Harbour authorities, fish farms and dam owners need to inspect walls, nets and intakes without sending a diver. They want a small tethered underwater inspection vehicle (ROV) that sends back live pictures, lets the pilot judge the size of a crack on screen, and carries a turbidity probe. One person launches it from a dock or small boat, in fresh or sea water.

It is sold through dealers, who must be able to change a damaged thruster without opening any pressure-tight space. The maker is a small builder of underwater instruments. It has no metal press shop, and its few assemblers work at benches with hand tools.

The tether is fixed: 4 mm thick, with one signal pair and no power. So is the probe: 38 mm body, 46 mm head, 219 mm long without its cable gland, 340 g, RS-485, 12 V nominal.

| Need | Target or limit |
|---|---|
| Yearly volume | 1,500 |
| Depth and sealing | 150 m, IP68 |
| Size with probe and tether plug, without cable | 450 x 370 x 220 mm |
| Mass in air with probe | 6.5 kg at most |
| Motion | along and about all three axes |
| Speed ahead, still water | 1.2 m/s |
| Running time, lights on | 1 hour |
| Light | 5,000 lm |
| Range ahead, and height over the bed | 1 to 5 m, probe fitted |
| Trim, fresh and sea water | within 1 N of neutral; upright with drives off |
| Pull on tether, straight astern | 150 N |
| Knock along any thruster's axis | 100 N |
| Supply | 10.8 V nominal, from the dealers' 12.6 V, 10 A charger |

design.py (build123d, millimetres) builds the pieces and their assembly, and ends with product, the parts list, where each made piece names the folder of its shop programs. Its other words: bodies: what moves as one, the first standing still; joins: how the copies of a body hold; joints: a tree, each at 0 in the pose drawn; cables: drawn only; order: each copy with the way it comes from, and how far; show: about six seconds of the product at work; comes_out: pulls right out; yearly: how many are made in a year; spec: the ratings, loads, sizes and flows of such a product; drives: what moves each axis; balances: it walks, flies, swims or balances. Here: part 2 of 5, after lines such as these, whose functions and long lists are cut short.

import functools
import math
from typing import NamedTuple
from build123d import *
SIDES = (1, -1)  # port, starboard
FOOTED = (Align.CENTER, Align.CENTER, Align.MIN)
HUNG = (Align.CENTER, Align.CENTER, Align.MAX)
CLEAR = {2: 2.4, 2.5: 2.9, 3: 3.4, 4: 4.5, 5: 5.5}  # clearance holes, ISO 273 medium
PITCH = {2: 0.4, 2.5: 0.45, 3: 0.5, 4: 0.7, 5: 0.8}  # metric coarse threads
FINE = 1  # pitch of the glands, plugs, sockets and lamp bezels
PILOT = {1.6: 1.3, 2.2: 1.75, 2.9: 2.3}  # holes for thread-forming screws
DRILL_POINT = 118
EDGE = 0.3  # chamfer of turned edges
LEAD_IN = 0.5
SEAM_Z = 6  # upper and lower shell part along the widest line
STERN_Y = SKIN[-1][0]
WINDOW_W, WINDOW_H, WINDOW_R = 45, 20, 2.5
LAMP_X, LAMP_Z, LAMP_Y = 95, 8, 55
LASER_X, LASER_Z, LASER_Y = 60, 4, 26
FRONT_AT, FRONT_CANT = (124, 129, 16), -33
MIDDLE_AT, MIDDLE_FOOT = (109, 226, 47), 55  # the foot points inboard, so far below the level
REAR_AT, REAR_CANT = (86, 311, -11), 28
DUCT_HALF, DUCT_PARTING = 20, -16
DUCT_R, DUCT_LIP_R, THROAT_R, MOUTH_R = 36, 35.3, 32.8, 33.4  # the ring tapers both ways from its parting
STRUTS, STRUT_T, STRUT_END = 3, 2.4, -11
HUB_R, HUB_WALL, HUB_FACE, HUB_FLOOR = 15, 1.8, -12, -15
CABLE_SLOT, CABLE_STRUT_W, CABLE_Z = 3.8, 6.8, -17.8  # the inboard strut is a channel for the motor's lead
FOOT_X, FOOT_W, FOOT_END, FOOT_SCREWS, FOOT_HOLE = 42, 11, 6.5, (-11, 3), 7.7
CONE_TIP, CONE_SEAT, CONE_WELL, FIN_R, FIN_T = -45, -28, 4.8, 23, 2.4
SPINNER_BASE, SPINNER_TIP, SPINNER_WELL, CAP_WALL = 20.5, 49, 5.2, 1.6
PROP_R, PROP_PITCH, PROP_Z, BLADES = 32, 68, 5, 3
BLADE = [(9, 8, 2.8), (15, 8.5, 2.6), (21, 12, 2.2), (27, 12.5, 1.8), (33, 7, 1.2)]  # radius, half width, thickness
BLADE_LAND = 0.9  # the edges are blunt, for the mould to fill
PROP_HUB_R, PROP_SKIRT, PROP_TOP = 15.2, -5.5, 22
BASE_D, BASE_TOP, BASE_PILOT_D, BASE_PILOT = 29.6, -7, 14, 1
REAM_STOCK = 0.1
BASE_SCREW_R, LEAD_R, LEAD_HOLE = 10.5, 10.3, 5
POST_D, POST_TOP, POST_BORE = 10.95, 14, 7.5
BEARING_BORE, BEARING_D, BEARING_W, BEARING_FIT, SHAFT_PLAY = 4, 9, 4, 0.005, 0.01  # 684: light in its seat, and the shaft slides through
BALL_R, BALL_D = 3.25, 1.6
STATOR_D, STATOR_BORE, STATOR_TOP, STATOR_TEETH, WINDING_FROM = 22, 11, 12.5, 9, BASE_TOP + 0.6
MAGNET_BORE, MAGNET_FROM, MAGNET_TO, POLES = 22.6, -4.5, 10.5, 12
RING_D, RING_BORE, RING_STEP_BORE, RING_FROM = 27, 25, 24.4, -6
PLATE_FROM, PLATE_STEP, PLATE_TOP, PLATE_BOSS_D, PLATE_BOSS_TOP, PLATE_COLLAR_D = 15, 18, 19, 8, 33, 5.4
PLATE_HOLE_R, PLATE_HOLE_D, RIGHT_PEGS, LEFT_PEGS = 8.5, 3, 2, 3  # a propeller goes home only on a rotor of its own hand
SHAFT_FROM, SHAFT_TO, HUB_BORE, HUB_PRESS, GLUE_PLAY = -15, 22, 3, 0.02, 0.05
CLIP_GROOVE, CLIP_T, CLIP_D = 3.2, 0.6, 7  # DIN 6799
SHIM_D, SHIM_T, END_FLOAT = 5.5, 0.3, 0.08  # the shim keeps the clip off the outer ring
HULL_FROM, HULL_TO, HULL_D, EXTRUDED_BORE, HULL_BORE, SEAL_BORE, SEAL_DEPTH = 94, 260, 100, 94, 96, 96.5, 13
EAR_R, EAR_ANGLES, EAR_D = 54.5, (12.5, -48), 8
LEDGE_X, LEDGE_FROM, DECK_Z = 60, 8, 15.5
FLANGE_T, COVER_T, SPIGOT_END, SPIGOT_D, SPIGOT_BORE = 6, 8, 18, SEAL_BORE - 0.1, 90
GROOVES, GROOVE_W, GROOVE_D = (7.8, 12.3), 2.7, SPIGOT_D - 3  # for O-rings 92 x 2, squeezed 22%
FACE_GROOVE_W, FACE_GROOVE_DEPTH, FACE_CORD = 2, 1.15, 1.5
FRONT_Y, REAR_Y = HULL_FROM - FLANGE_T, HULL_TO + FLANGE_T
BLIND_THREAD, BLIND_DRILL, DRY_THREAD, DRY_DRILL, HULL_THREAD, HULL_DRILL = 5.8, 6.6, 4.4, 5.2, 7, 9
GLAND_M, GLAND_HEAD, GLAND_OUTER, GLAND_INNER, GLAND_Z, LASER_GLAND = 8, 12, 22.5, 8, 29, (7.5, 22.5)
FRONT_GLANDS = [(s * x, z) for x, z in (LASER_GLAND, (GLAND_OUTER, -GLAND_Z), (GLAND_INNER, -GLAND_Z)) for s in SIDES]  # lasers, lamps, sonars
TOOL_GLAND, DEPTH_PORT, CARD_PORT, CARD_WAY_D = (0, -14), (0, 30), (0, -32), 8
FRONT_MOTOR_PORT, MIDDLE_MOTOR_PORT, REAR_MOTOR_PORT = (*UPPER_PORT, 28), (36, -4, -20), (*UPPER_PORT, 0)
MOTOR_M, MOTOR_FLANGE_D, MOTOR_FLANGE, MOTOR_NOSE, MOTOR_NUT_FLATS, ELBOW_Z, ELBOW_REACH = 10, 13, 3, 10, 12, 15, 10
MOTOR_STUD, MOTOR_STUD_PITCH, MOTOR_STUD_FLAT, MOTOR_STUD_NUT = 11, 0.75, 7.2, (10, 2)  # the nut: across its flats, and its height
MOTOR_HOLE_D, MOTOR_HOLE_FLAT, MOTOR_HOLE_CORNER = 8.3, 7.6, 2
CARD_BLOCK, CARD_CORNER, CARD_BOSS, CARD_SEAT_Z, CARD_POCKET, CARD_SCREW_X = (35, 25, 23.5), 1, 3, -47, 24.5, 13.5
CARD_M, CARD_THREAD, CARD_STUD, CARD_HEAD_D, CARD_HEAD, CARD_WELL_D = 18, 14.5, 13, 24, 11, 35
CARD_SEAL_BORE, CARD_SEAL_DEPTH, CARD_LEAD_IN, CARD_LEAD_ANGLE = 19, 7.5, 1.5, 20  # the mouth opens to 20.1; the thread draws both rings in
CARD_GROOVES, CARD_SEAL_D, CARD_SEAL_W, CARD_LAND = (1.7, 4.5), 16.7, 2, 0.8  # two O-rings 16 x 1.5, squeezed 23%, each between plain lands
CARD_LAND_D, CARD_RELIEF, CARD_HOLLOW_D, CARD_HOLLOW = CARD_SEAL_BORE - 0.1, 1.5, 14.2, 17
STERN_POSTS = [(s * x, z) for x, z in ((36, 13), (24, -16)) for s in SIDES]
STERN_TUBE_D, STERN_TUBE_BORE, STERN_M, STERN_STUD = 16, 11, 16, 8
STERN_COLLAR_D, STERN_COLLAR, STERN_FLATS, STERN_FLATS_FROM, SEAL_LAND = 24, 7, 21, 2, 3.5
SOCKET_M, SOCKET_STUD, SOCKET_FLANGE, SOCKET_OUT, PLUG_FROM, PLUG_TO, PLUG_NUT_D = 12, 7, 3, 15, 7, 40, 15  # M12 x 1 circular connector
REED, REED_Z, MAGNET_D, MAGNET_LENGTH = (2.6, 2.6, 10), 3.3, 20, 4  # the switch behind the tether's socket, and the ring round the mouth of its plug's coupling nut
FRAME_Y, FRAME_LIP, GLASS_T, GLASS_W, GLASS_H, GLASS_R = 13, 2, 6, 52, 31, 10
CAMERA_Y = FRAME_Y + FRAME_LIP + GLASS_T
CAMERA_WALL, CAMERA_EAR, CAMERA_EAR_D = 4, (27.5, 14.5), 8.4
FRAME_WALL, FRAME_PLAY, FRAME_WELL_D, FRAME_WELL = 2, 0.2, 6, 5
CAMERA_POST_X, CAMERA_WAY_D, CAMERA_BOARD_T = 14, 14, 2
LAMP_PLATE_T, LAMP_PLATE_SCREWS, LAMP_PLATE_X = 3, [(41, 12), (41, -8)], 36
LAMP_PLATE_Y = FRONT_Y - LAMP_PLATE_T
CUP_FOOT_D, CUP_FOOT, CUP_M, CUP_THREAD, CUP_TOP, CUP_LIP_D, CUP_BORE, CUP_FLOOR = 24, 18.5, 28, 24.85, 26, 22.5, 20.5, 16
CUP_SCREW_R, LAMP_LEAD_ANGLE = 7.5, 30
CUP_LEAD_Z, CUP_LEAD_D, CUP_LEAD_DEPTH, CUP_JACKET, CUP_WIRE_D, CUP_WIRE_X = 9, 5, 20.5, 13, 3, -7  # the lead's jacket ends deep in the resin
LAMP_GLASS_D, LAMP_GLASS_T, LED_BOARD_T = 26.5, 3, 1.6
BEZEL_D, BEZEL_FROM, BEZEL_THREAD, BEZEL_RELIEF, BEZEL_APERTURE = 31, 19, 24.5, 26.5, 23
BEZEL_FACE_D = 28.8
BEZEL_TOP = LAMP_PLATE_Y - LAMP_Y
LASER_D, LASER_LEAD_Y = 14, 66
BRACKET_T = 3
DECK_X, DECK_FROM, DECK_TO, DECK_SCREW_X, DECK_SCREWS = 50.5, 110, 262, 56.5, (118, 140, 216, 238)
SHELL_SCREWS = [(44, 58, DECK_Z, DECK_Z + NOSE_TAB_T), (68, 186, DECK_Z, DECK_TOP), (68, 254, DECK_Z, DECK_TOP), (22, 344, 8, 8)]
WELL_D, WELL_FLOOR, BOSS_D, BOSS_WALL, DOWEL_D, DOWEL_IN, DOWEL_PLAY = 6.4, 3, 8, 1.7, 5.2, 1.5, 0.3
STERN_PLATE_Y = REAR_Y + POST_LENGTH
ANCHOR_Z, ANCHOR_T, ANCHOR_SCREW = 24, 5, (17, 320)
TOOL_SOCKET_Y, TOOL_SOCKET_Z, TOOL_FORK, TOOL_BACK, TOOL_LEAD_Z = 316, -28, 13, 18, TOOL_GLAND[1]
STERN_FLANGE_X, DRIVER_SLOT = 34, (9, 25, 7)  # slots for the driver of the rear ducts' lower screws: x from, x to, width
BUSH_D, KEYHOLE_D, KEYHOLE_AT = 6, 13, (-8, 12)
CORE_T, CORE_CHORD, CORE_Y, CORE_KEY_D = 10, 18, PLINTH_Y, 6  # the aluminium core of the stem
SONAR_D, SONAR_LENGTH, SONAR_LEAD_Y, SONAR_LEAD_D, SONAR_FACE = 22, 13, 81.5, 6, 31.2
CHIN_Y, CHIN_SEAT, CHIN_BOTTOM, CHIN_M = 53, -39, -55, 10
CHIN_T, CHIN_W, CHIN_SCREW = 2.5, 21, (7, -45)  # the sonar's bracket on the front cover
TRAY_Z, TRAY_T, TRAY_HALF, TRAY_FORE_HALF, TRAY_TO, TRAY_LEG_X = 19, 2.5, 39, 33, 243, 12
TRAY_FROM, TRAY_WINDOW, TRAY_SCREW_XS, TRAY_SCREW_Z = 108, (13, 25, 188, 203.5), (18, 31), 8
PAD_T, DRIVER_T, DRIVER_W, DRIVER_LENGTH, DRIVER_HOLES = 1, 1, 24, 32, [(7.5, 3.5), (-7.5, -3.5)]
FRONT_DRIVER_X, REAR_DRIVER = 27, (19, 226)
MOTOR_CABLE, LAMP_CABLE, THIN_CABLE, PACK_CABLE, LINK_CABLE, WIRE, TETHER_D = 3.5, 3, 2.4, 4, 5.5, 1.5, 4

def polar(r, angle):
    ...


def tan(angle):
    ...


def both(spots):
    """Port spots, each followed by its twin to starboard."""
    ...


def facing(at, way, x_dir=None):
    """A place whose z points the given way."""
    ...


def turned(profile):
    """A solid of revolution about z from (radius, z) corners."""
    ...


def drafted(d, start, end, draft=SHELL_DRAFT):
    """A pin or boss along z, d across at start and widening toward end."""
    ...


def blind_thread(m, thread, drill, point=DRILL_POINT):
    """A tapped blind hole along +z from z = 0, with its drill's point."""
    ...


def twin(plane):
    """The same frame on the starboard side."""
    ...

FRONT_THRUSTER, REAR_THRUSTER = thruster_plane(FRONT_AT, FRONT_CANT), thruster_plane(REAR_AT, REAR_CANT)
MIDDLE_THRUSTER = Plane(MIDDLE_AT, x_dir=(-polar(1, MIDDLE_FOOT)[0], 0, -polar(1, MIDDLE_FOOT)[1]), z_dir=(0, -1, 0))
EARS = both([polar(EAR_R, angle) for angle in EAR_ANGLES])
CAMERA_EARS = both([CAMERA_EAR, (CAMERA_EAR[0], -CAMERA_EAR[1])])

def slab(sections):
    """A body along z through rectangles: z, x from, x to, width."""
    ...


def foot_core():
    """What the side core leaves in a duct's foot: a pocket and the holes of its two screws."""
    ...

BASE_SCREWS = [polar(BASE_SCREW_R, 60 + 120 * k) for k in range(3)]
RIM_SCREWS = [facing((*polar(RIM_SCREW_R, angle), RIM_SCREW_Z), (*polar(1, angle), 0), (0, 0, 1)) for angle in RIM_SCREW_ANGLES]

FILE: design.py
def duct_body():
    """Ring, struts, hub and foot."""
    aft, pilot, cup = -DUCT_HALF, BASE_PILOT_D / 2 + 0.05, SHAFT_FROM - 0.5
    inner, outer = HUB_R - 1, THROAT_R + 1.5
    with BuildPart() as part:
        with BuildSketch(Plane.XZ) as ring:
            Polygon((MOUTH_R, aft), (DUCT_LIP_R, aft), (DUCT_R, DUCT_PARTING), (DUCT_LIP_R, DUCT_HALF), (MOUTH_R, DUCT_HALF), (THROAT_R, DUCT_PARTING), align=None)
            fillet([v for v in ring.vertices() if abs(v.Y) == DUCT_HALF], 0.6)
        revolve(axis=Axis.Z)
        add(turned([(0, cup), (4.2, cup), (4.3, HUB_FACE - BASE_PILOT - 0.2), (pilot, HUB_FACE - BASE_PILOT - 0.2), (pilot + 0.03, HUB_FACE), (HUB_R - 0.1, HUB_FACE), (HUB_R, DUCT_PARTING),
                    (HUB_R - 0.1, aft), (HUB_R - HUB_WALL, aft), (HUB_R - HUB_WALL - 0.1, HUB_FLOOR), (6.2, HUB_FLOOR), (6, cup - 1.8), (2.6, cup - 1.8), (2.4, CONE_SEAT),
                    (PILOT[2.2] / 2 + 0.04, CONE_SEAT), (PILOT[2.2] / 2 - 0.05, CONE_SEAT + 9), (0, CONE_SEAT + 9)]))
        for k in range(1, STRUTS):
            add(Rot(0, 0, 360 / STRUTS * k) * slab([(aft + 0.6, inner, outer, STRUT_T - 1), (DUCT_PARTING, inner, outer, STRUT_T), (STRUT_END - 1.2, inner, outer, STRUT_T - 1.2)]))
        add(slab([(aft + 0.1, inner, FOOT_X, CABLE_STRUT_W - 0.3), (DUCT_PARTING, inner, FOOT_X, CABLE_STRUT_W), (HUB_FACE - 0.6, inner, FOOT_X, CABLE_STRUT_W - 1.4)]))
        add(slab([(DUCT_PARTING, outer, FOOT_X, FOOT_W), (FOOT_END, outer, FOOT_X, FOOT_W - 0.7)]))
        add(slab([(aft - 1, pilot + 0.8, FOOT_X + 1, CABLE_SLOT + 0.2), (HUB_FLOOR - 0.3, pilot + 0.8, FOOT_X + 1, CABLE_SLOT)]), mode=Mode.SUBTRACT)
        add(slab([(HUB_FLOOR - 0.5, pilot + 0.9, HUB_R + 3, CABLE_SLOT - 0.1), (HUB_FLOOR + 2, pilot + 0.9, HUB_R - 1.3, CABLE_SLOT - 0.15)]), mode=Mode.SUBTRACT)
        add(slab([(HUB_FLOOR - 1, pilot + 0.9, HUB_R - 1.2, CABLE_SLOT - 0.2), (HUB_FACE + 1, pilot + 0.9, HUB_R - 1.2, CABLE_SLOT - 0.1)]), mode=Mode.SUBTRACT)
        with Locations(*[(x, y, HUB_FLOOR - 1) for x, y in BASE_SCREWS]):
            Cylinder(CLEAR[2.5] / 2, 5, align=FOOTED, mode=Mode.SUBTRACT)
    return part.part


def make_duct():
    with BuildPart() as part:
        add(duct_body())
        add(foot_core(), mode=Mode.SUBTRACT)
        with Locations(*RIM_SCREWS):
            Cylinder(PILOT[1.6] / 2, 8, mode=Mode.SUBTRACT)
    return part.part


def make_tail_cone():
    base, well, tube = -DUCT_HALF, CONE_WELL / 2, CONE_WELL / 2 + 1.2
    with BuildPart() as part:
        with BuildSketch(Plane.XZ):
            with BuildLine():
                ThreePointArc((HUB_R - 0.1, base), (11.3, -34), (well + 0.7, CONE_TIP))
                Polyline((well + 0.7, CONE_TIP), (well + 0.15, CONE_TIP), (well, CONE_SEAT - 2), (1.25, CONE_SEAT - 2), (1.25, CONE_SEAT), (tube, CONE_SEAT), (tube + 0.2, CONE_TIP + 3))
                ThreePointArc((tube + 0.2, CONE_TIP + 3), (9.7, -33.3), (HUB_R - HUB_WALL - 1.1, base))
                Polyline((HUB_R - HUB_WALL - 1.1, base), (HUB_R - HUB_WALL - 1.05, base + 0.6), (HUB_R - HUB_WALL - 0.15, base + 0.6), (HUB_R - HUB_WALL - 0.1, base), (HUB_R - 0.1, base))
            make_face()
        revolve(axis=Axis.Z)
        # The fin over the motor's lead
        add(slab([(base, HUB_R - 1.2, FIN_R, FIN_T + 1.6), (base - 9, 12.3, FIN_R - 4, FIN_T), (base - 16, 9, FIN_R - 9.5, FIN_T - 0.4), (CONE_TIP + 2.5, 5, 6.5, FIN_T - 0.9)]))
    return part.part


def make_spinner():
    well, tube, r, long = SPINNER_WELL / 2, SPINNER_WELL / 2 + 1.3, PROP_HUB_R - 0.3, SPINNER_TIP - SPINNER_BASE
    arc = lambda a, b, last: [(a * math.cos(t), SPINNER_BASE + b * math.sin(t)) for t in (math.acos(last / a) * k / 6 for k in range(7))]
    outer, inner = arc(r, long + 0.5, well + 0.2), arc(r - CAP_WALL, long + 0.5 - CAP_WALL, tube + 0.2)
    with BuildPart() as part:
        with BuildSketch(Plane.XZ):
            with BuildLine():
                Spline(*outer)
                Polyline(outer[-1], (well, PLATE_BOSS_TOP + 2.5), (CLEAR[2.5] / 2, PLATE_BOSS_TOP + 2.5), (CLEAR[2.5] / 2, PLATE_BOSS_TOP), (tube, PLATE_BOSS_TOP), inner[-1])
                Spline(*inner)
                Line(inner[0], outer[0])
            make_face()
        revolve(axis=Axis.Z)
    return part.part


def blade_line(r, y):
    """Height of a blade's chord at radius r, y to one side of its middle."""
    return PROP_Z + y * PROP_PITCH / (2 * math.pi * max(r, HUB_R))


def blade():
    with BuildPart() as part:
        for r, half, thick in BLADE:
            z = lambda y: blade_line(r, y)
            with BuildSketch(Plane.YZ.offset(r)):
                with BuildLine():
                    ThreePointArc((-half, z(-half) + BLADE_LAND / 2), (0, PROP_Z + thick / 2), (half, z(half) + BLADE_LAND / 2))
                    Line((half, z(half) + BLADE_LAND / 2), (half, z(half) - BLADE_LAND / 2))
                    ThreePointArc((half, z(half) - BLADE_LAND / 2), (0, PROP_Z - thick / 2), (-half, z(-half) - BLADE_LAND / 2))
                    Line((-half, z(-half) - BLADE_LAND / 2), (-half, z(-half) + BLADE_LAND / 2))
                make_face()
        loft()
        Cylinder(PROP_R, 60, mode=Mode.INTERSECT)
    return part.part


def propeller_moulding(pegs):
    bore, rebate = RING_D / 2 + 0.08, PROP_HUB_R - 0.4 - CAP_WALL
    with BuildPart() as part:
        add(turned([(0, PROP_SKIRT), (PROP_HUB_R - 0.2, PROP_SKIRT), (PROP_HUB_R, PROP_Z), (PROP_HUB_R - 0.3, SPINNER_BASE), (rebate, SPINNER_BASE), (rebate - 0.2, PROP_TOP), (0, PROP_TOP)]))
        with PolarLocations(0, BLADES):
            add(blade())
        add(turned([(0, PROP_SKIRT - 1), (bore + 0.36, PROP_SKIRT - 1), (bore, PLATE_TOP), (PLATE_BOSS_D / 2 + 0.1, PLATE_TOP), (PLATE_BOSS_D / 2 + 0.06, PROP_TOP + 1), (0, PROP_TOP + 1)]), mode=Mode.SUBTRACT)
        with PolarLocations(PLATE_HOLE_R, pegs):  # pegs that take the rotor's torque
            add(drafted(PLATE_HOLE_D - 0.2, PLATE_TOP - 2.8, PLATE_TOP + 0.5))
    return part.part


def make_right_propeller():
    return propeller_moulding(RIGHT_PEGS)


def make_left_propeller():
    with BuildPart() as part:
        add(propeller_moulding(LEFT_PEGS))
        mirror(about=Plane.XZ, mode=Mode.REPLACE)
    return part.part


BASE_FOOT = HUB_FACE - BASE_PILOT
BASE_OUTSIDE = [(POST_D / 2 - EDGE, POST_TOP), (POST_D / 2, POST_TOP - EDGE), (POST_D / 2, BASE_TOP), (BASE_D / 2 - EDGE, BASE_TOP), (BASE_D / 2, BASE_TOP - EDGE), (BASE_D / 2, HUB_FACE + EDGE),
                (BASE_D / 2 - EDGE, HUB_FACE), (BASE_PILOT_D / 2, HUB_FACE), (BASE_PILOT_D / 2, BASE_FOOT + EDGE), (BASE_PILOT_D / 2 - EDGE, BASE_FOOT)]
SEAT_R, JOURNAL_R = (BEARING_D - BEARING_FIT) / 2, (BEARING_BORE - SHAFT_PLAY) / 2
BASE_INSIDE = [(SEAT_R + EDGE, BASE_FOOT), (SEAT_R, BASE_FOOT + EDGE), (SEAT_R, BASE_FOOT + BEARING_W), (POST_BORE / 2, BASE_FOOT + BEARING_W),
               (POST_BORE / 2, POST_TOP - BEARING_W), (SEAT_R, POST_TOP - BEARING_W), (SEAT_R, POST_TOP - EDGE), (SEAT_R + EDGE, POST_TOP)]


def make_motor_base():
    with BuildPart() as part:
        add(turned(BASE_OUTSIDE + BASE_INSIDE))
        with Locations((0, 0, BASE_TOP)):
            with Locations(*BASE_SCREWS):
                Cylinder(2.5 / 2, BASE_TOP - HUB_FACE, align=HUNG, mode=Mode.SUBTRACT)
            with Locations((LEAD_R, 0)):
                Cylinder(LEAD_HOLE / 2, BASE_TOP - HUB_FACE, align=HUNG, mode=Mode.SUBTRACT)
    return part.part


SPIGOT_R = (RING_STEP_BORE - GLUE_PLAY) / 2
PLATE_OUTSIDE = [(PLATE_COLLAR_D / 2, POST_TOP), (PLATE_COLLAR_D / 2, PLATE_FROM), (SPIGOT_R - EDGE, PLATE_FROM), (SPIGOT_R, PLATE_FROM + LEAD_IN), (SPIGOT_R, PLATE_STEP), (RING_D / 2, PLATE_STEP),
                 (RING_D / 2, PLATE_TOP - EDGE), (RING_D / 2 - EDGE, PLATE_TOP), (PLATE_BOSS_D / 2, PLATE_TOP), (PLATE_BOSS_D / 2, PLATE_BOSS_TOP - LEAD_IN), (PLATE_BOSS_D / 2 - LEAD_IN, PLATE_BOSS_TOP)]
PLATE_REAM, PLATE_DRILL, PLATE_THREAD = SHAFT_TO + 0.5, SHAFT_TO + 1.2, 7.5


def rotor_plate(holes):
    core, rough = (2.5 - PITCH[2.5]) / 2, HUB_BORE / 2 - REAM_STOCK
    inside = [(1.25, PLATE_BOSS_TOP), (1.25, PLATE_BOSS_TOP - PLATE_THREAD), (core, PLATE_BOSS_TOP - PLATE_THREAD), (core, PLATE_DRILL + (rough - core) / tan(DRILL_POINT / 2)), (rough, PLATE_DRILL),
              (rough, PLATE_REAM), (HUB_BORE / 2, PLATE_REAM), (HUB_BORE / 2, POST_TOP + EDGE), (HUB_BORE / 2 + EDGE, POST_TOP)]
    with BuildPart() as part:
        add(turned(PLATE_OUTSIDE + inside))
        with Locations((0, 0, PLATE_FROM)):
            with PolarLocations(PLATE_HOLE_R, holes):
                Cylinder(PLATE_HOLE_D / 2, PLATE_TOP - PLATE_FROM, align=FOOTED, mode=Mode.SUBTRACT)
    return part.part


def make_rotor_plate():
    return rotor_plate(2 * RIGHT_PEGS)


def make_left_rotor_plate():
    return rotor_plate(LEFT_PEGS)


RING_INSIDE = [(RING_BORE / 2 + EDGE, RING_FROM), (RING_BORE / 2, RING_FROM + EDGE), (RING_BORE / 2, MAGNET_TO), (RING_STEP_BORE / 2, MAGNET_TO), (RING_STEP_BORE / 2, PLATE_STEP)]


def make_rotor_ring():
    """The magnets go in as far as the step."""
    return turned([*RING_INSIDE, (RING_D / 2, PLATE_STEP), (RING_D / 2, RING_FROM)])


CLIP_Z, TENON_R = BASE_FOOT - END_FLOAT - SHIM_T - CLIP_T, (HUB_BORE + HUB_PRESS) / 2
CLIP_SEAT = (CLIP_Z, CLIP_Z + CLIP_T + 0.04)
SHAFT_OUTSIDE = [(JOURNAL_R - EDGE, SHAFT_FROM), (JOURNAL_R, SHAFT_FROM + EDGE), (JOURNAL_R, POST_TOP), (TENON_R, POST_TOP), (TENON_R, SHAFT_TO - LEAD_IN), (TENON_R - EDGE, SHAFT_TO)]


def make_rotor_shaft():
    """Pressed into the rotor plate up to its shoulder, which sets the end float."""
    groove = [(JOURNAL_R, CLIP_SEAT[0]), (CLIP_GROOVE / 2, CLIP_SEAT[0]), (CLIP_GROOVE / 2, CLIP_SEAT[1]), (JOURNAL_R, CLIP_SEAT[1])]
    return turned([(0, SHAFT_FROM), *SHAFT_OUTSIDE[:2], *groove, *SHAFT_OUTSIDE[2:], (0, SHAFT_TO)])


def make_stator():
    r = STATOR_D / 2
    with BuildPart() as part:
        add(turned([(STATOR_BORE / 2, BASE_TOP), (r - 3, BASE_TOP), (r - 3, WINDING_FROM), (r - 0.6, WINDING_FROM), (r - 0.6, MAGNET_FROM + 0.5),
                    (r, MAGNET_FROM + 0.5), (r, MAGNET_TO - 0.5), (r - 0.6, MAGNET_TO - 0.5), (r - 1.6, STATOR_TOP), (STATOR_BORE / 2, STATOR_TOP)]))
        with PolarLocations(r, STATOR_TEETH, 20):
            Box(1, 1.6, 40, mode=Mode.SUBTRACT)
    return part.part


def make_magnet_ring():
    with BuildPart() as part:
        with BuildSketch(Plane.XY.offset(MAGNET_FROM)):
            Circle(RING_BORE / 2 - 0.03)
            Circle(MAGNET_BORE / 2, mode=Mode.SUBTRACT)
            with PolarLocations(MAGNET_BORE / 2, POLES):
                Rectangle(1.6, 0.9, mode=Mode.SUBTRACT)
        extrude(amount=MAGNET_TO - MAGNET_FROM)
    return part.part


def sleeve(bore, d, start, end):
    return turned([(bore / 2, start), (d / 2, start), (d / 2, end), (bore / 2, end)])


def make_bearing_inner_ring():
    with BuildPart() as part:
        add(sleeve(BEARING_BORE, 5.6, 0, BEARING_W))
        with Locations((0, 0, BEARING_W / 2)):
            Torus(BALL_R, BALL_D / 2)
    return part.part


def make_bearing_outer_ring():
    with BuildPart() as part:
        add(sleeve(5.7, BEARING_D, 0, BEARING_W))
        with Locations((0, 0, BEARING_W / 2)):
            Torus(BALL_R, BALL_D / 2 + 0.04, mode=Mode.SUBTRACT)
    return part.part


def make_shaft_shim():
    return sleeve(BEARING_BORE + 0.05, SHIM_D, 0, SHIM_T)


def make_shaft_clip():
    with BuildPart() as part:
        with BuildSketch():
            Circle(CLIP_D / 2)
            Circle(CLIP_GROOVE / 2, mode=Mode.SUBTRACT)
            Rectangle(CLIP_D, 0.85 * CLIP_GROOVE, align=(Align.MIN, Align.CENTER), mode=Mode.SUBTRACT)
        extrude(amount=CLIP_T)
    return part.part


# ======================================================================== pressure hull
def hull_outline(root):
    """The hull's circle with its four ears, blended with the radius root."""
    with BuildSketch() as sketch:
        Circle(HULL_D / 2)
        for x, z in EARS:
            SlotCenterPoint((x * 0.9, z * 0.9), (x, z), EAR_D)
        fillet([v for v in sketch.vertices() if abs(math.hypot(v.X, v.Y) - HULL_D / 2) < 0.01 and abs(v.Y) > 1], root)
    return sketch.sketch


def hull_section():
    """The extrusion: two ribs, and two ledges for the side brackets."""
    with BuildSketch() as sketch:
        Circle(HULL_D / 2)
        for x, z in EARS[2:]:
            SlotCenterPoint((x * 0.9, z * 0.9), (x, z), EAR_D - 1)
        with Locations((0, (LEDGE_FROM + DECK_Z) / 2)):
            RectangleRounded(2 * LEDGE_X, DECK_Z - LEDGE_FROM, 1)
        fillet([v for v in sketch.vertices() if abs(math.hypot(v.X, v.Y) - HULL_D / 2) < 0.01 and abs(v.Y) > 1], 1)
        Circle(EXTRUDED_BORE / 2, mode=Mode.SUBTRACT)
    return sketch.sketch


HULL_LENGTH = HULL_TO - HULL_FROM
SEAL_SEAT = [(SEAL_BORE / 2 + LEAD_IN, 0), (SEAL_BORE / 2, 1.5), (SEAL_BORE / 2, SEAL_DEPTH), (HULL_BORE / 2, SEAL_DEPTH + 1)]


def make_hull_tube():
    with BuildPart() as part:
        extrude(hull_section(), HULL_LENGTH)
        Cylinder(HULL_BORE / 2, HULL_LENGTH, align=FOOTED, mode=Mode.SUBTRACT)
        for end in (Location(), Pos(0, 0, HULL_LENGTH) * Rot(0, 180, 0)):
            add(end * turned([(0, 0), *SEAL_SEAT, (0, SEAL_SEAT[-1][1])]), mode=Mode.SUBTRACT)
            add([end * Pos(x, z) * blind_thread(3, HULL_THREAD, HULL_DRILL) for x, z in EARS], mode=Mode.SUBTRACT)
        with Locations(*[facing((x, DECK_Z, y - HULL_FROM), (0, 1, 0)) for x, y in both([(DECK_SCREW_X, y) for y in DECK_SCREWS])]):
            Cylinder(3 / 2, DECK_Z - LEDGE_FROM, align=HUNG, mode=Mode.SUBTRACT)
    return part.part


COVER_ROOT = 5
SPIGOT_OUTSIDE = [(SPIGOT_D / 2 - LEAD_IN, SPIGOT_END), (SPIGOT_D / 2, SPIGOT_END - 1.5), (SPIGOT_D / 2, FLANGE_T)]
SPIGOT_INSIDE = [(SPIGOT_BORE / 2 + EDGE, SPIGOT_END), (SPIGOT_BORE / 2, SPIGOT_END - EDGE), (SPIGOT_BORE / 2, COVER_T)]


def flatted(d, flat):
    """A circle with a flat toward +x; flat is measured across it."""
    with BuildSketch() as sketch:
        Circle(d / 2)
        with Locations((flat - d / 2, 0)):
            Rectangle(d, d, align=(Align.MIN, Align.CENTER), mode=Mode.SUBTRACT)
    return sketch.sketch


def motor_hole():
    with BuildSketch() as sketch:
        add(flatted(MOTOR_HOLE_D, MOTOR_HOLE_FLAT))
        fillet(sketch.vertices().group_by(Axis.X)[-1], MOTOR_HOLE_CORNER)
    return sketch.sketch


def motor_ports(*ports):
    """Where the D-holes lie on a cover, and how each is turned."""
    return [Pos(s * x, z) * Rot(0, 0, 90 - s * (90 + tilt)) for x, z, tilt in ports for s in SIDES]

def cover(through, ports, blind, m, dry):
    """A hull cover with its wet face on z = 0; through: x, y and size of each round hole; ports: its D-holes; blind: its M3 holes; dry: holes of the size m in its floor."""
    grooves = [p for z in GROOVES[::-1] for p in ((SPIGOT_D / 2, z + GROOVE_W), (GROOVE_D / 2, z + GROOVE_W), (GROOVE_D / 2, z), (SPIGOT_D / 2, z))]
    with BuildPart() as part:
        extrude(hull_outline(COVER_ROOT), FLANGE_T)
        add(turned([(0, FLANGE_T), (0, COVER_T), *SPIGOT_INSIDE[::-1], *SPIGOT_OUTSIDE[:2], *grooves, SPIGOT_OUTSIDE[2]]))
        for x, y, d in [*through, *[(x, y, CLEAR[3]) for x, y in EARS]]:
            with Locations((x, y)):
                Cylinder(d / 2, COVER_T, align=FOOTED, mode=Mode.SUBTRACT)
        for port in ports:
            extrude(port * motor_hole(), COVER_T, dir=(0, 0, 1), mode=Mode.SUBTRACT)
        with Locations(*blind):
            add(blind_thread(3, BLIND_THREAD, BLIND_DRILL, 180), mode=Mode.SUBTRACT)
        add([Pos(x, z, COVER_T) * Rot(180, 0, 0) * blind_thread(m, DRY_THREAD, DRY_DRILL) for x, z in dry], mode=Mode.SUBTRACT)
    return part.part


FRONT_BLIND = CAMERA_EARS + both([*LAMP_PLATE_SCREWS, (CAMERA_POST_X, 0), CHIN_SCREW])
FRONT_DRY = [(s * FRONT_DRIVER_X + x, z) for s in SIDES for x, z in DRIVER_HOLES]
FRONT_PORTS, REAR_PORTS = motor_ports(FRONT_MOTOR_PORT), motor_ports(MIDDLE_MOTOR_PORT, REAR_MOTOR_PORT)
REAR_M8 = [TOOL_GLAND, DEPTH_PORT]
REAR_SEALED = [(0, SEAM_Z, STERN_M), (*CARD_PORT, CARD_WAY_D)]
CARD_SCREWS = both([(CARD_SCREW_X, CARD_PORT[1])])
TRAY_SCREWS = both([(x, TRAY_SCREW_Z) for x in TRAY_SCREW_XS])


def make_front_cover():
    return cover([(0, 0, CAMERA_WAY_D), *[(x, z, GLAND_M) for x, z in FRONT_GLANDS]], FRONT_PORTS, FRONT_BLIND, 2, FRONT_DRY)


def make_rear_cover():
    with BuildPart() as part:
        add(cover([*REAR_SEALED, *[(x, z, GLAND_M) for x, z in REAR_M8]], REAR_PORTS, STERN_POSTS + CARD_SCREWS, 3, TRAY_SCREWS))
        for x, z, m in REAR_SEALED:
            add(Pos(x, z) * sleeve(m + SEAL_LAND - FACE_GROOVE_W, m + SEAL_LAND + FACE_GROOVE_W, 0, FACE_GROOVE_DEPTH), mode=Mode.SUBTRACT)
    return part.part


CARD_WAYS = [(CARD_PORT[0], CARD_WAY_D, CARD_BLOCK[1] / 2), *[(x, CLEAR[3], CARD_BLOCK[1]) for x, _ in CARD_SCREWS]]  # x, size and depth, from the face on the cover


def card_outline():
    with BuildSketch() as sketch:
        RectangleRounded(*CARD_BLOCK[:2], CARD_CORNER)
    return sketch.sketch


CARD_TOP = CARD_BOSS + CARD_BLOCK[2]
CARD_BOSS_OUTSIDE = [(CARD_HEAD_D / 2 - EDGE, 0), (CARD_HEAD_D / 2, EDGE), (CARD_HEAD_D / 2, CARD_BOSS)]
CARD_MOUTH = [(CARD_SEAL_BORE / 2 + CARD_LEAD_IN * tan(CARD_LEAD_ANGLE), 0), (CARD_SEAL_BORE / 2, CARD_LEAD_IN), (CARD_SEAL_BORE / 2, CARD_SEAL_DEPTH)]


def make_card_housing():
    with BuildPart() as part:
        extrude(Pos(0, 0, CARD_BOSS) * card_outline(), CARD_BLOCK[2])
        add(turned([(0, 0), *CARD_BOSS_OUTSIDE, (0, CARD_BOSS)]))
        add(turned([(0, 0), *CARD_MOUTH, (0, CARD_SEAL_DEPTH)]), mode=Mode.SUBTRACT)
        Cylinder(CARD_M / 2, CARD_THREAD, align=FOOTED, mode=Mode.SUBTRACT)
        Cylinder((CARD_M - FINE) / 2, CARD_POCKET, align=FOOTED, mode=Mode.SUBTRACT)
        for x, d, depth in CARD_WAYS:
            with Locations(facing((x, -CARD_BLOCK[1] / 2, CARD_PORT[1] - CARD_SEAT_Z), (0, 1, 0))):
                Cylinder(d / 2, depth, align=FOOTED, mode=Mode.SUBTRACT)
    return part.part


CARD_LAND_END = CARD_GROOVES[-1] + CARD_SEAL_W + CARD_LAND
CARD_THREAD_FROM = CARD_LAND_END + CARD_RELIEF
CARD_PLUG_OUTSIDE = [(CARD_M / 2 - 0.7, -CARD_STUD), (CARD_M / 2, 0.7 - CARD_STUD), (CARD_M / 2, -CARD_LAND_END), (CARD_LAND_D / 2, -CARD_LAND_END), (CARD_LAND_D / 2, 0),
                     (CARD_HEAD_D / 2 - EDGE, 0), (CARD_HEAD_D / 2, EDGE)]
CARD_PLUG_CROWN = [(CARD_HEAD_D / 2, CARD_HEAD - 1), (CARD_HEAD_D / 2 - 1, CARD_HEAD)]
CARD_PLUG_GROOVES = [(-CARD_THREAD_FROM, -CARD_LAND_END), *[(-z - CARD_SEAL_W, -z) for z in CARD_GROOVES[::-1]]]  # the thread's relief, then the rings' grooves


def make_card_plug():
    """Knurled; hollow for the card, which stands out of the housing's seat."""
    floor = CARD_HOLLOW - CARD_STUD
    with BuildPart() as part:
        add(turned([*CARD_PLUG_OUTSIDE, *CARD_PLUG_CROWN, (GLAND_M / 2, CARD_HEAD), (GLAND_M / 2, floor), (CARD_HOLLOW_D / 2, floor), (CARD_HOLLOW_D / 2, -CARD_STUD)]))
        add([sleeve(CARD_SEAL_D, CARD_HEAD_D, *groove) for groove in CARD_PLUG_GROOVES], mode=Mode.SUBTRACT)
    return part.part


STERN_LENGTH, SOCKET_THREAD = STERN_Y - REAR_Y, SOCKET_STUD + 2
STERN_OUTSIDE = [(STERN_M / 2 - 0.7, -STERN_STUD), (STERN_M / 2, -STERN_STUD + 0.7), (STERN_M / 2, -2), (STERN_M / 2 - 0.75, -2), (STERN_M / 2 - 0.75, 0), (STERN_COLLAR_D / 2 - EDGE, 0), (STERN_COLLAR_D / 2, EDGE),
                 (STERN_COLLAR_D / 2, STERN_COLLAR - EDGE), (STERN_COLLAR_D / 2 - EDGE, STERN_COLLAR), (STERN_TUBE_D / 2, STERN_COLLAR), (STERN_TUBE_D / 2, STERN_LENGTH - EDGE), (STERN_TUBE_D / 2 - EDGE, STERN_LENGTH)]


def make_stern_tube():
    inside = [(SOCKET_M / 2, STERN_LENGTH), (SOCKET_M / 2, STERN_LENGTH - SOCKET_THREAD), (STERN_TUBE_BORE / 2, STERN_LENGTH - SOCKET_THREAD), (STERN_TUBE_BORE / 2, -STERN_STUD)]
    with BuildPart() as part:
        add(turned(STERN_OUTSIDE + inside))
        with Locations(*[(s * (STERN_FLATS / 2 + 2), 0, STERN_FLATS_FROM) for s in SIDES]):
            Box(4, STERN_COLLAR_D, STERN_COLLAR, align=FOOTED, mode=Mode.SUBTRACT)
    return part.part


def glass_outline(more=0):
    with BuildSketch() as sketch:
        RectangleRounded(GLASS_W + 2 * more, GLASS_H + 2 * more, GLASS_R + more)
    return sketch.sketch


def eared(more, root):
    """The window's outline, grown by more, with an ear for each of its four screws."""
    with BuildSketch() as sketch:
        add(glass_outline(more))
        for x, z in CAMERA_EARS:
            SlotCenterPoint((x - math.copysign(3.2, x), z - math.copysign(2.5, z)), (x, z), CAMERA_EAR_D)
        fillet([v for v in sketch.vertices() if 0.55 < min(math.dist((v.X, v.Y), ear) for ear in CAMERA_EARS) / CAMERA_EAR_D < 0.95], root)
    return sketch.sketch


CAMERA_LENGTH = FRONT_Y - CAMERA_Y


def camera_section():
    with BuildSketch() as sketch:
        add(eared(0, 1))
        add(glass_outline(-CAMERA_WALL), mode=Mode.SUBTRACT)
        with Locations(*CAMERA_EARS):
            Circle(CLEAR[3] / 2, mode=Mode.SUBTRACT)
    return sketch.sketch


def make_camera_tube():
    with BuildPart() as part:
        extrude(camera_section(), CAMERA_LENGTH)
        with BuildSketch(Plane.XY, Plane.XY.offset(CAMERA_LENGTH - FACE_GROOVE_DEPTH)):
            add(glass_outline((FACE_GROOVE_W - CAMERA_WALL) / 2))
            add(glass_outline((-FACE_GROOVE_W - CAMERA_WALL) / 2), mode=Mode.SUBTRACT)
        extrude(amount=FACE_GROOVE_DEPTH, mode=Mode.SUBTRACT)
    return part.part


FRAME_ROOT = 3.5


def make_window_frame():
    with BuildPart() as part:
        extrude(eared(FRAME_WALL + FRAME_PLAY, FRAME_ROOT), FRAME_LIP + GLASS_T)
        extrude(Pos(0, 0, FRAME_LIP) * glass_outline(FRAME_PLAY), GLASS_T, mode=Mode.SUBTRACT)
        with BuildSketch():
            RectangleRounded(WINDOW_W, WINDOW_H, WINDOW_R)
        extrude(amount=FRAME_LIP, mode=Mode.SUBTRACT)
        with Locations(*CAMERA_EARS):
            Cylinder(CLEAR[3] / 2, FRAME_LIP + GLASS_T, align=FOOTED, mode=Mode.SUBTRACT)
            Cylinder(FRAME_WELL_D / 2, FRAME_WELL, align=FOOTED, mode=Mode.SUBTRACT)
    return part.part


def make_window_glass():
    with BuildPart() as part:
        extrude(glass_outline(), GLASS_T)
    return part.part


def make_window_seal():
    path = glass_outline(-CAMERA_WALL / 2).wire()
    with BuildPart() as part:
        with BuildSketch(Plane(path @ 0, z_dir=path % 0)):
            Circle(FACE_CORD / 2)
        sweep(path=path)
    return part.part


def o_ring(bore, cord):
    with BuildPart() as part:
        Torus((bore + cord) / 2, cord / 2)
    return part.part


def make_camera():
    """From the back of its board, looking along +z."""
    with BuildPart() as part:
        with BuildSketch():
            RectangleRounded(36, 19, 2)
            with Locations(*both([(CAMERA_POST_X, 0)])):
                Circle(CLEAR[3] / 2, mode=Mode.SUBTRACT)
        extrude(amount=CAMERA_BOARD_T)
        Box(20, 19, 13, align=FOOTED)
        add(turned([(0, 13), (6.5, 13), (6.5, 24), (9, 26), (9, 35), (7.5, 35), (7.5, 34.2), (4, 35.4), (0, 35.8)]))
    return part.part


def hexagon(flats, start, end):
    with BuildPart() as part:
        with BuildSketch(Plane.XY.offset(start)):
            RegularPolygon(flats / 2, 6, major_radius=False)
        extrude(amount=end - start)
    return part.part


def fitting(m, stud, flats, head, nose_d, nose, bore):
    """A threaded fitting with its seat on z = 0."""
    with BuildPart() as part:
        add(hexagon(flats, 0, head))
        add(turned([(0, -stud), (m / 2 - LEAD_IN, -stud), (m / 2, LEAD_IN - stud), (m / 2, 0), (nose_d / 2, head), (nose_d / 2, nose - 1), (nose_d / 2 - 1, nose), (0, nose)]))
        if bore:
            Cylinder(bore / 2, 100, mode=Mode.SUBTRACT)
    return part.part


def make_gland():
    return fitting(GLAND_M, COVER_T, 11, 4.5, 8, GLAND_HEAD, LAMP_CABLE + 0.3)


def make_depth_sensor():
    return fitting(GLAND_M, COVER_T, 11, 6, 7, 9, 0)


def make_relief_valve():
    return fitting(GLAND_M, 6, 11, 3, 8, 6, 0)


def make_motor_socket():
    """Its key and the flat of its stud lie toward +x."""
    with BuildPart() as part:
        extrude(flatted(GLAND_M, MOTOR_STUD_FLAT), MOTOR_STUD, dir=(0, 0, -1))
        chamfer(part.edges().group_by(Axis.Z)[0], LEAD_IN)
        add(turned([(0, 0), (MOTOR_FLANGE_D / 2, 0), (MOTOR_FLANGE_D / 2, MOTOR_FLANGE), (MOTOR_M / 2, MOTOR_FLANGE), (MOTOR_M / 2, MOTOR_NOSE), (3.5, MOTOR_NOSE), (3.5, MOTOR_FLANGE + 1), (0, MOTOR_FLANGE + 1)]))
    return part.part


def make_motor_plug():
    """A hexagon coupling nut and an elbow toward +x."""
    mouth, shoulder = MOTOR_FLANGE + 1, MOTOR_NOSE + 1.5
    with BuildPart() as part:
        add(hexagon(MOTOR_NUT_FLATS, mouth, shoulder))
        add(sleeve(6.8, MOTOR_M, mouth, MOTOR_NOSE), mode=Mode.SUBTRACT)
        add(turned([(0, shoulder), (4.5, shoulder), (4.5, ELBOW_Z + 2.5), (3.2, ELBOW_Z + 3.8), (0, ELBOW_Z + 3.8)]))
        with Locations(facing((0, 0, ELBOW_Z), (1, 0, 0))):
            Cylinder(2.8, ELBOW_REACH, align=FOOTED)
    return part.part


def make_tool_socket():
    """Its back is moulded onto its lead, which leaves toward +y; the bracket's fork lies between collar and nut."""
    collar = -BRACKET_T - 2
    with BuildPart() as part:
        add(turned([(0, -TOOL_BACK), (4.5, -TOOL_BACK), (6, 1.5 - TOOL_BACK), (6, collar), (STERN_TUBE_D / 2, collar), (STERN_TUBE_D / 2, -BRACKET_T), (SOCKET_M / 2, -BRACKET_T), (SOCKET_M / 2, SOCKET_OUT),
                    (4.3, SOCKET_OUT), (4.3, PLUG_FROM), (0, PLUG_FROM)]))
        with Locations(facing((0, 0, TOOL_SOCKET_Z - TOOL_LEAD_Z), (0, 1, 0))):
            Cylinder(2.5, ELBOW_REACH + 2, align=FOOTED)
    return part.part


def make_tool_cap():
    """It hangs by the eye on its crown."""
    with BuildPart() as part:
        add(turned([(0, 0), (6.5, 0), (7.5, 1), (7.5, 11), (SOCKET_M / 2, 11), (SOCKET_M / 2, 3), (0, 3)]))
        Box(2, 5, 4.5, align=HUNG)
        with Locations(facing((0, 0, -2.2), (1, 0, 0))):
            Cylinder(0.8, 2, mode=Mode.SUBTRACT)
    return part.part


def make_plug_magnet():
    return sleeve(PLUG_NUT_D + GLUE_PLAY, MAGNET_D, PLUG_FROM, PLUG_FROM + MAGNET_LENGTH)


def make_socket():
    with BuildPart() as part:
        add(turned([(0, -SOCKET_STUD), (SOCKET_M / 2, -SOCKET_STUD), (SOCKET_M / 2, 0), (STERN_TUBE_D / 2, 0), (STERN_TUBE_D / 2, SOCKET_FLANGE), (SOCKET_M / 2, SOCKET_FLANGE), (SOCKET_M / 2, SOCKET_OUT),
                    (4.3, SOCKET_OUT), (4.3, PLUG_FROM), (0, PLUG_FROM)]))
    return part.part


def make_plug():
    with BuildPart() as part:
        add(turned([(0, PLUG_FROM), (4.2, PLUG_FROM), (4.2, SOCKET_OUT), (SOCKET_M / 2, SOCKET_OUT), (SOCKET_M / 2, PLUG_FROM), (PLUG_NUT_D / 2, PLUG_FROM), (PLUG_NUT_D / 2, 19), (6, 19), (6, 30), (3, PLUG_TO), (0, PLUG_TO)]))
        with Locations((0, 0, 13)):
            with PolarLocations(7.8, 12):
                Cylinder(0.7, 10, mode=Mode.SUBTRACT)
    return part.part


def thin_nut(m, flats, high):
    with BuildPart() as part:
        add(hexagon(flats, 0, high))
        Cylinder(m / 2, 2 * high, mode=Mode.SUBTRACT)
    return part.part


def standoff(m, flats, length, stud):
    """Male and female: its stud points to -z."""
    with BuildPart() as part:
        add(hexagon(flats, 0, length))
        Cylinder(m / 2, stud, align=HUNG)
        with Locations((0, 0, length)):
            Cylinder(m / 2, min(7, length - 2), align=HUNG, mode=Mode.SUBTRACT)
    return part.part


# ======================================================================== lamps, lasers, sonars
CUP_OUTSIDE = [(CUP_LIP_D / 2, CUP_TOP), (CUP_LIP_D / 2, CUP_THREAD), (CUP_M / 2 - 0.7, CUP_THREAD), (CUP_M / 2, CUP_THREAD - 0.7), (CUP_M / 2, CUP_FOOT + 0.7), (CUP_M / 2 - 0.7, CUP_FOOT),
               (CUP_FOOT_D / 2, CUP_FOOT), (CUP_FOOT_D / 2, EDGE), (CUP_FOOT_D / 2 - EDGE, 0)]
CUP_SCREWS = [(0, s * CUP_SCREW_R) for s in SIDES]
CUP_WIRE_DEPTH = CUP_FLOOR - CUP_LEAD_Z


def drilled(d, depth):
    """A blind hole from z = 0 toward -z, with its drill's point."""
    return turned([(0, 1), (d / 2, 1), (d / 2, -depth), (0, -depth - d / 2 / tan(DRILL_POINT / 2))])


def lead_ways(play=0):
    """The cross hole for a lamp's lead, and the hole from its far end up to the LED."""
    return [facing((CUP_FOOT_D / 2, 0, CUP_LEAD_Z), (1, 0, 0)) * drilled(CUP_LEAD_D - play, CUP_LEAD_DEPTH), Pos(CUP_WIRE_X, 0, CUP_FLOOR) * drilled(CUP_WIRE_D - play, CUP_WIRE_DEPTH)]


def make_lamp_cup():
    with BuildPart() as part:
        add(turned([*CUP_OUTSIDE, (0, 0), (0, CUP_FLOOR), (CUP_BORE / 2, CUP_FLOOR), (CUP_BORE / 2, CUP_TOP)]))
        with Locations(*CUP_SCREWS):
            add(blind_thread(3, HULL_THREAD, HULL_DRILL), mode=Mode.SUBTRACT)
        add(lead_ways(), mode=Mode.SUBTRACT)
    return part.part


def make_lamp_potting():
    """Resin fills both holes: it grips the jacket, covers its cut end, and runs on round the bare cores."""
    with BuildPart() as part:
        add(lead_ways(GLUE_PLAY))
        Cylinder(CUP_FOOT_D / 2, CUP_FLOOR, align=FOOTED, mode=Mode.INTERSECT)
        with Locations(facing((CUP_FOOT_D / 2, 0, CUP_LEAD_Z), (1, 0, 0))):
            Cylinder(LAMP_CABLE / 2, CUP_JACKET, align=HUNG, mode=Mode.SUBTRACT)
    return part.part


BEZEL_BORE, GLASS_TOP = CUP_M - 1.1, CUP_TOP + LAMP_GLASS_T
BEZEL_OUTSIDE = [(BEZEL_D / 2 - EDGE, BEZEL_FROM), (BEZEL_D / 2, BEZEL_FROM + EDGE), (BEZEL_D / 2, BEZEL_THREAD), (BEZEL_FACE_D / 2, BEZEL_TOP - EDGE), (BEZEL_FACE_D / 2 - EDGE, BEZEL_TOP)]


def make_lamp_bezel():
    return turned([*BEZEL_OUTSIDE, (BEZEL_APERTURE / 2, BEZEL_TOP), (BEZEL_APERTURE / 2, GLASS_TOP), (BEZEL_BORE / 2, GLASS_TOP), (BEZEL_BORE / 2, BEZEL_RELIEF + 0.5), (CUP_M / 2 + 0.15, BEZEL_RELIEF + 0.5),
                   (CUP_M / 2 + 0.15, BEZEL_THREAD + 0.5), (CUP_M / 2, BEZEL_THREAD + 0.5), (CUP_M / 2, BEZEL_FROM)])


def make_lamp_glass():
    return turned([(0, CUP_TOP), (LAMP_GLASS_D / 2, CUP_TOP), (LAMP_GLASS_D / 2, GLASS_TOP), (0, GLASS_TOP)])


def make_lamp_led():
    top = CUP_FLOOR + LED_BOARD_T
    with BuildPart() as part:
        add(turned([(0, CUP_FLOOR), (10, CUP_FLOOR), (10, top), (3.4, top), (3.4, top + 1.2), (2.2, top + 2.6), (0, top + 3.2)]))
        with Locations((CUP_WIRE_X - 2, 0, CUP_FLOOR)):
            Box(7, CUP_WIRE_D, 4 * LED_BOARD_T, mode=Mode.SUBTRACT)
    return part.part


def make_lamp_reflector():
    foot, r = CUP_FLOOR + LED_BOARD_T, CUP_BORE / 2 - 0.1
    return turned([(3.7, foot), (4.8, foot), (7.9, foot + 3.4), (r, CUP_TOP - 1.2), (r, CUP_TOP), (r - 0.5, CUP_TOP), (7.2, foot + 3.8)])


LASER_LENGTH = LAMP_PLATE_Y - LASER_Y


def make_laser():
    r = LASER_D / 2
    return turned([(0, 8), (2, 8), (2, 0), (r, 0), (r, LASER_LENGTH - 0.5), (r - 0.5, LASER_LENGTH), (5, LASER_LENGTH), (2, LASER_LENGTH - 1.5), (0, LASER_LENGTH - 1.5)])


def make_forward_sonar():
    r = SONAR_D / 2
    return turned([(0, -SONAR_LENGTH), (r, -SONAR_LENGTH), (r, -0.4), (r - 0.4, 0), (r - 1.5, 0), (r - 1.5, -0.5), (r - 2.2, -0.5), (r - 2.2, 0), (0, 0)])


def make_downward_sonar():
    r, low = SONAR_D / 2, CHIN_BOTTOM - CHIN_SEAT
    return turned([(0, 7), (CHIN_M / 2, 7), (CHIN_M / 2, 0), (r, 0), (r, low + 0.8), (r - 0.8, low), (r - 2, low), (r - 2, low + 0.4), (0, low + 0.4)])


# ======================================================================== sheet metal
class Tab(NamedTuple):
    """A flange that starts to bend at the edge from start to end (the metal lies to its left). Holes are a point near the leg and a size; slots two such points and a width."""
    start: tuple
    end: tuple
    angle: float
    leg: float
    holes: tuple = ()
    slots: tuple = ()


class Sheet(NamedTuple):
    """A blank on z = 0, bent with an inner radius of its thickness. Holes and taps are x, y and size."""
    t: float
    outline: list
    holes: tuple = ()
    taps: tuple = ()
    tabs: tuple = ()
    windows: tuple = ()


def tab_root(tab):
    """The frame at the middle of a tab's edge: x along it, y outward."""
    a, b = Vector(tab.start), Vector(tab.end)
    return Plane((a + b) / 2, x_dir=a - b, z_dir=(0, 0, 1))


def tab_leg(tab, t):
    """The underside of a tab's flat leg, from the end of the bend."""
    centre = 2 * t if tab.angle > 0 else -t
    return Plane(tab_root(tab).location * Pos(0, 0, centre) * Rot(tab.angle, 0, 0) * Pos(0, 0, -centre))


def tab_face(tab, t):
    """The leg in the flat."""
    spot = lambda at: Vector(tuple(tab_leg(tab, t).to_local_coords(Vector(at)))[:2])
    with BuildSketch() as sketch:
        Rectangle(math.dist(tab.start, tab.end), tab.leg, align=(Align.CENTER, Align.MIN))
        fillet(sketch.vertices().group_by(Axis.Y)[-1], t * 0.8)
        for at, d in tab.holes:
            with Locations(spot(at)):
                Circle(d / 2, mode=Mode.SUBTRACT)
        for a, b, width in tab.slots:
            SlotCenterPoint((spot(a) + spot(b)) / 2, spot(b), width, mode=Mode.SUBTRACT)
    return sketch.sketch


def sheet_face(sheet):
    """The part that stays flat, without its tapped holes."""
    with BuildSketch() as sketch:
        Polygon(*sheet.outline, align=None)
        for outline in sheet.windows:
            Polygon(*outline, align=None, mode=Mode.SUBTRACT)
        roots = [Vector(p) for tab in sheet.tabs for p in (tab.start, tab.end)]
        fillet([v for v in sketch.vertices() if all((Vector(v) - p).length > 2.2 for p in roots)], min(sheet.t * 0.6, 1.5))
        for x, y, d in sheet.holes:
            with Locations((x, y)):
                Circle(d / 2, mode=Mode.SUBTRACT)
    return sketch.sketch


def folded(sheet):
    t = sheet.t
    with BuildPart() as part:
        extrude(sheet_face(sheet), t, dir=(0, 0, 1))
        for tab in sheet.tabs:
            root = tab_root(tab)
            with BuildSketch(Plane(root.origin, x_dir=root.x_dir, z_dir=-root.y_dir)):
                Rectangle(math.dist(tab.start, tab.end), t, align=(Align.CENTER, Align.MIN))
            revolve(axis=Axis(root.origin + Vector(0, 0, 2 * t if tab.angle > 0 else -t), root.x_dir * math.copysign(1, tab.angle)), revolution_arc=abs(tab.angle))
            extrude(tab_leg(tab, t) * tab_face(tab, t), t, dir=tab_leg(tab, t).z_dir)
        for x, y, m in sheet.taps:
            with Locations((x, y)):
                Cylinder(m / 2, t, align=FOOTED, mode=Mode.SUBTRACT)
    return part.part


def symmetric(half):
    """An outline from its right half, which runs upward."""
    return half + [(-x, y) for x, y in half[::-1]]


def side_bracket():
    """Carries the front and middle thrusters of one side, and two bosses of the shells."""
    def tab(thruster, angle, y0, y1, tip, holes, slots=()):
        at = lambda y, z: thruster.from_local_coords((FOOT_X, y, z)) - Vector(0, 0, DECK_Z)
        x = at(0, 0).X + (at(0, 0).Z - BRACKET_T) / tan(angle) - 2 * BRACKET_T * tan(angle / 2)
        blank = Tab((x, y0), (x, y1), -angle, 0)
        leg = max(tab_leg(blank, BRACKET_T).to_local_coords(at(*p)).Y for p in tip)
        return blank._replace(leg=leg, holes=[(at(y, z), d) for y, z, d in holes], slots=[(at(*a), at(*b), width) for a, b, width in slots])

    screws, (key_z, key_y) = [(0, z, 3.2) for z in FOOT_SCREWS], KEYHOLE_AT
    front = tab(FRONT_THRUSTER, 90 + FRONT_CANT, DECK_FROM, FRONT_AT[1] + key_y + KEYHOLE_D, [(0, FOOT_END + 1)], [*screws, (0, CABLE_Z, BUSH_D), (key_y, key_z, KEYHOLE_D)],
                [((0, CABLE_Z), (key_y, key_z), MOTOR_CABLE + 0.3)])
    middle = tab(MIDDLE_THRUSTER, 90 - MIDDLE_FOOT, MIDDLE_AT[1] - 14, MIDDLE_AT[1] + 15.5, [(s * FOOT_W / 2.4, 0) for s in SIDES], screws)
    fore, aft = front.start[0], middle.start[0]
    outline = [(DECK_X, DECK_FROM), (fore, DECK_FROM), (fore, 165), (aft, 175), (aft, DECK_TO), (DECK_X + 7, DECK_TO), (DECK_X, DECK_TO - 10)]
    return Sheet(BRACKET_T, outline, [*[(DECK_SCREW_X, y, CLEAR[3]) for y in DECK_SCREWS], *[(x, y, DOWEL_D + 2 * DOWEL_PLAY) for x, y, *_ in SHELL_SCREWS[1:3]]], tabs=[front, middle])


def make_port_bracket():
    return folded(side_bracket())


def make_starboard_bracket():
    with BuildPart() as part:
        add(make_port_bracket())
        mirror(about=Plane.YZ, mode=Mode.REPLACE)
    return part.part


def aft_facing(y):
    """The upright plane at y, seen from astern."""
    return Plane((0, y, 0), x_dir=(-1, 0, 0), z_dir=(0, 1, 0))


def stern_bracket():
    """Carries the rear thrusters, the wing and, in a fork, the tool socket."""
    inset, local = 2 * BRACKET_T, lambda p: aft_facing(STERN_PLATE_Y).to_local_coords(Vector(p))
    root = lambda z: tuple(REAR_THRUSTER.from_local_coords((FOOT_X + inset, 0, z)))[::2]
    low, high = root(FOOT_END + 1.5), root(-15.5)
    screws = lambda thruster: [(local(thruster.from_local_coords((FOOT_X, 0, z))), 3.2) for z in FOOT_SCREWS]
    top, bottom, leg = ANCHOR_Z - inset, TOOL_SOCKET_Z + inset, REAR_AT[1] + 6 - STERN_PLATE_Y - inset
    anchor = [(local((x, y, ANCHOR_Z)), CLEAR[4]) for x, y in both([ANCHOR_SCREW])] + [(local((0, CORE_Y, ANCHOR_Z)), 11)]
    (x0, x1, width), gap, prong = DRIVER_SLOT, SOCKET_M / 2 + 0.1, TOOL_SOCKET_Y + 10 - STERN_PLATE_Y - inset
    slots = [(*[local((s * x, REAR_AT[1], ANCHOR_Z)) for x in (x0 + width / 2, x1 - width / 2)], width) for s in SIDES]
    tabs = [Tab(low, high, 90, leg, screws(twin(REAR_THRUSTER))), Tab((-high[0], high[1]), (-low[0], low[1]), 90, leg, screws(REAR_THRUSTER)),
            Tab((STERN_FLANGE_X, top), (-STERN_FLANGE_X, top), 90, CORE_Y + 9 - STERN_PLATE_Y - inset, anchor, slots),
            Tab((gap, bottom), (TOOL_FORK, bottom), 90, prong), Tab((-TOOL_FORK, bottom), (-gap, bottom), 90, prong)]
    holes = [(0, SEAM_Z, STERN_TUBE_D + 0.6), *[(x, z, CLEAR[3]) for x, z in STERN_POSTS]]
    outline = [(gap, TOOL_LEAD_Z + 4), (gap, bottom), (29, bottom), low, high, (STERN_FLANGE_X + 8, high[1]), (STERN_FLANGE_X + 3, top)]
    return Sheet(BRACKET_T, symmetric(outline), holes, tabs=tabs)


def make_stern_bracket():
    return folded(stern_bracket())


def wing_anchor():
    return Sheet(ANCHOR_T, symmetric([(23, -10), (23, 2), (10, 8)]), [(0, 0, CLEAR[5])], [(x, y - CORE_Y, 4) for x, y in both([ANCHOR_SCREW])])


def make_wing_anchor():
    return folded(wing_anchor())


LAMP_SCREWS = [(LAMP_X + x, LAMP_Z + z) for x, z in (polar(s * CUP_SCREW_R, 90 + LAMP_LEAD_ANGLE) for s in SIDES)]


def lamp_plate():
    outline = [(LAMP_PLATE_X, -13), (47, -13), (53, -4), (102, -4), (105, 0), (105, 12), (99, 20), (86, 20), (80, 11), (60, 11), (57, 7.5), (48.5, 7.5), (46, 17), (LAMP_PLATE_X, 17)]
    return Sheet(LAMP_PLATE_T, outline, [*[(x, z, CLEAR[3]) for x, z in LAMP_PLATE_SCREWS + LAMP_SCREWS], (LASER_X, LASER_Z, CLEAR[4])])


def make_lamp_plate():
    return folded(lamp_plate())


def chin_bracket():
    """Holds the downward sonar on the front cover."""
    root, half = FRONT_Y - 2 * CHIN_T, CHIN_W / 2
    tab = Tab((half, root), (-half, root), -90, CHIN_SEAT - CHIN_T - CHIN_SCREW[1] + 4, [((x, FRONT_Y - CHIN_T, z - CHIN_SEAT), CLEAR[3]) for x, z in both([CHIN_SCREW])])
    return Sheet(CHIN_T, symmetric([(4, CHIN_Y - 8), (half, CHIN_Y - 3), (half, root)]), [(0, CHIN_Y, CHIN_M + 0.2)], tabs=[tab])


def make_chin_bracket():
    return folded(chin_bracket())


# Drivers: +y of the board points at the motor's socket. The front pair lies on the front cover, the others under and on the tray
REAR_FLOOR, FRONT_FLOOR = REAR_Y - COVER_T, FRONT_Y + COVER_T
DRIVERS = [*[Pos(s * FRONT_DRIVER_X, 0, 0) * aft_facing(FRONT_FLOOR).location for s in SIDES],
           *[Pos(s * REAR_DRIVER[0], REAR_DRIVER[1], z) * Rot(0, turn, 0) for z, turn in ((TRAY_Z, 180), (TRAY_Z + TRAY_T, 0)) for s in SIDES]]
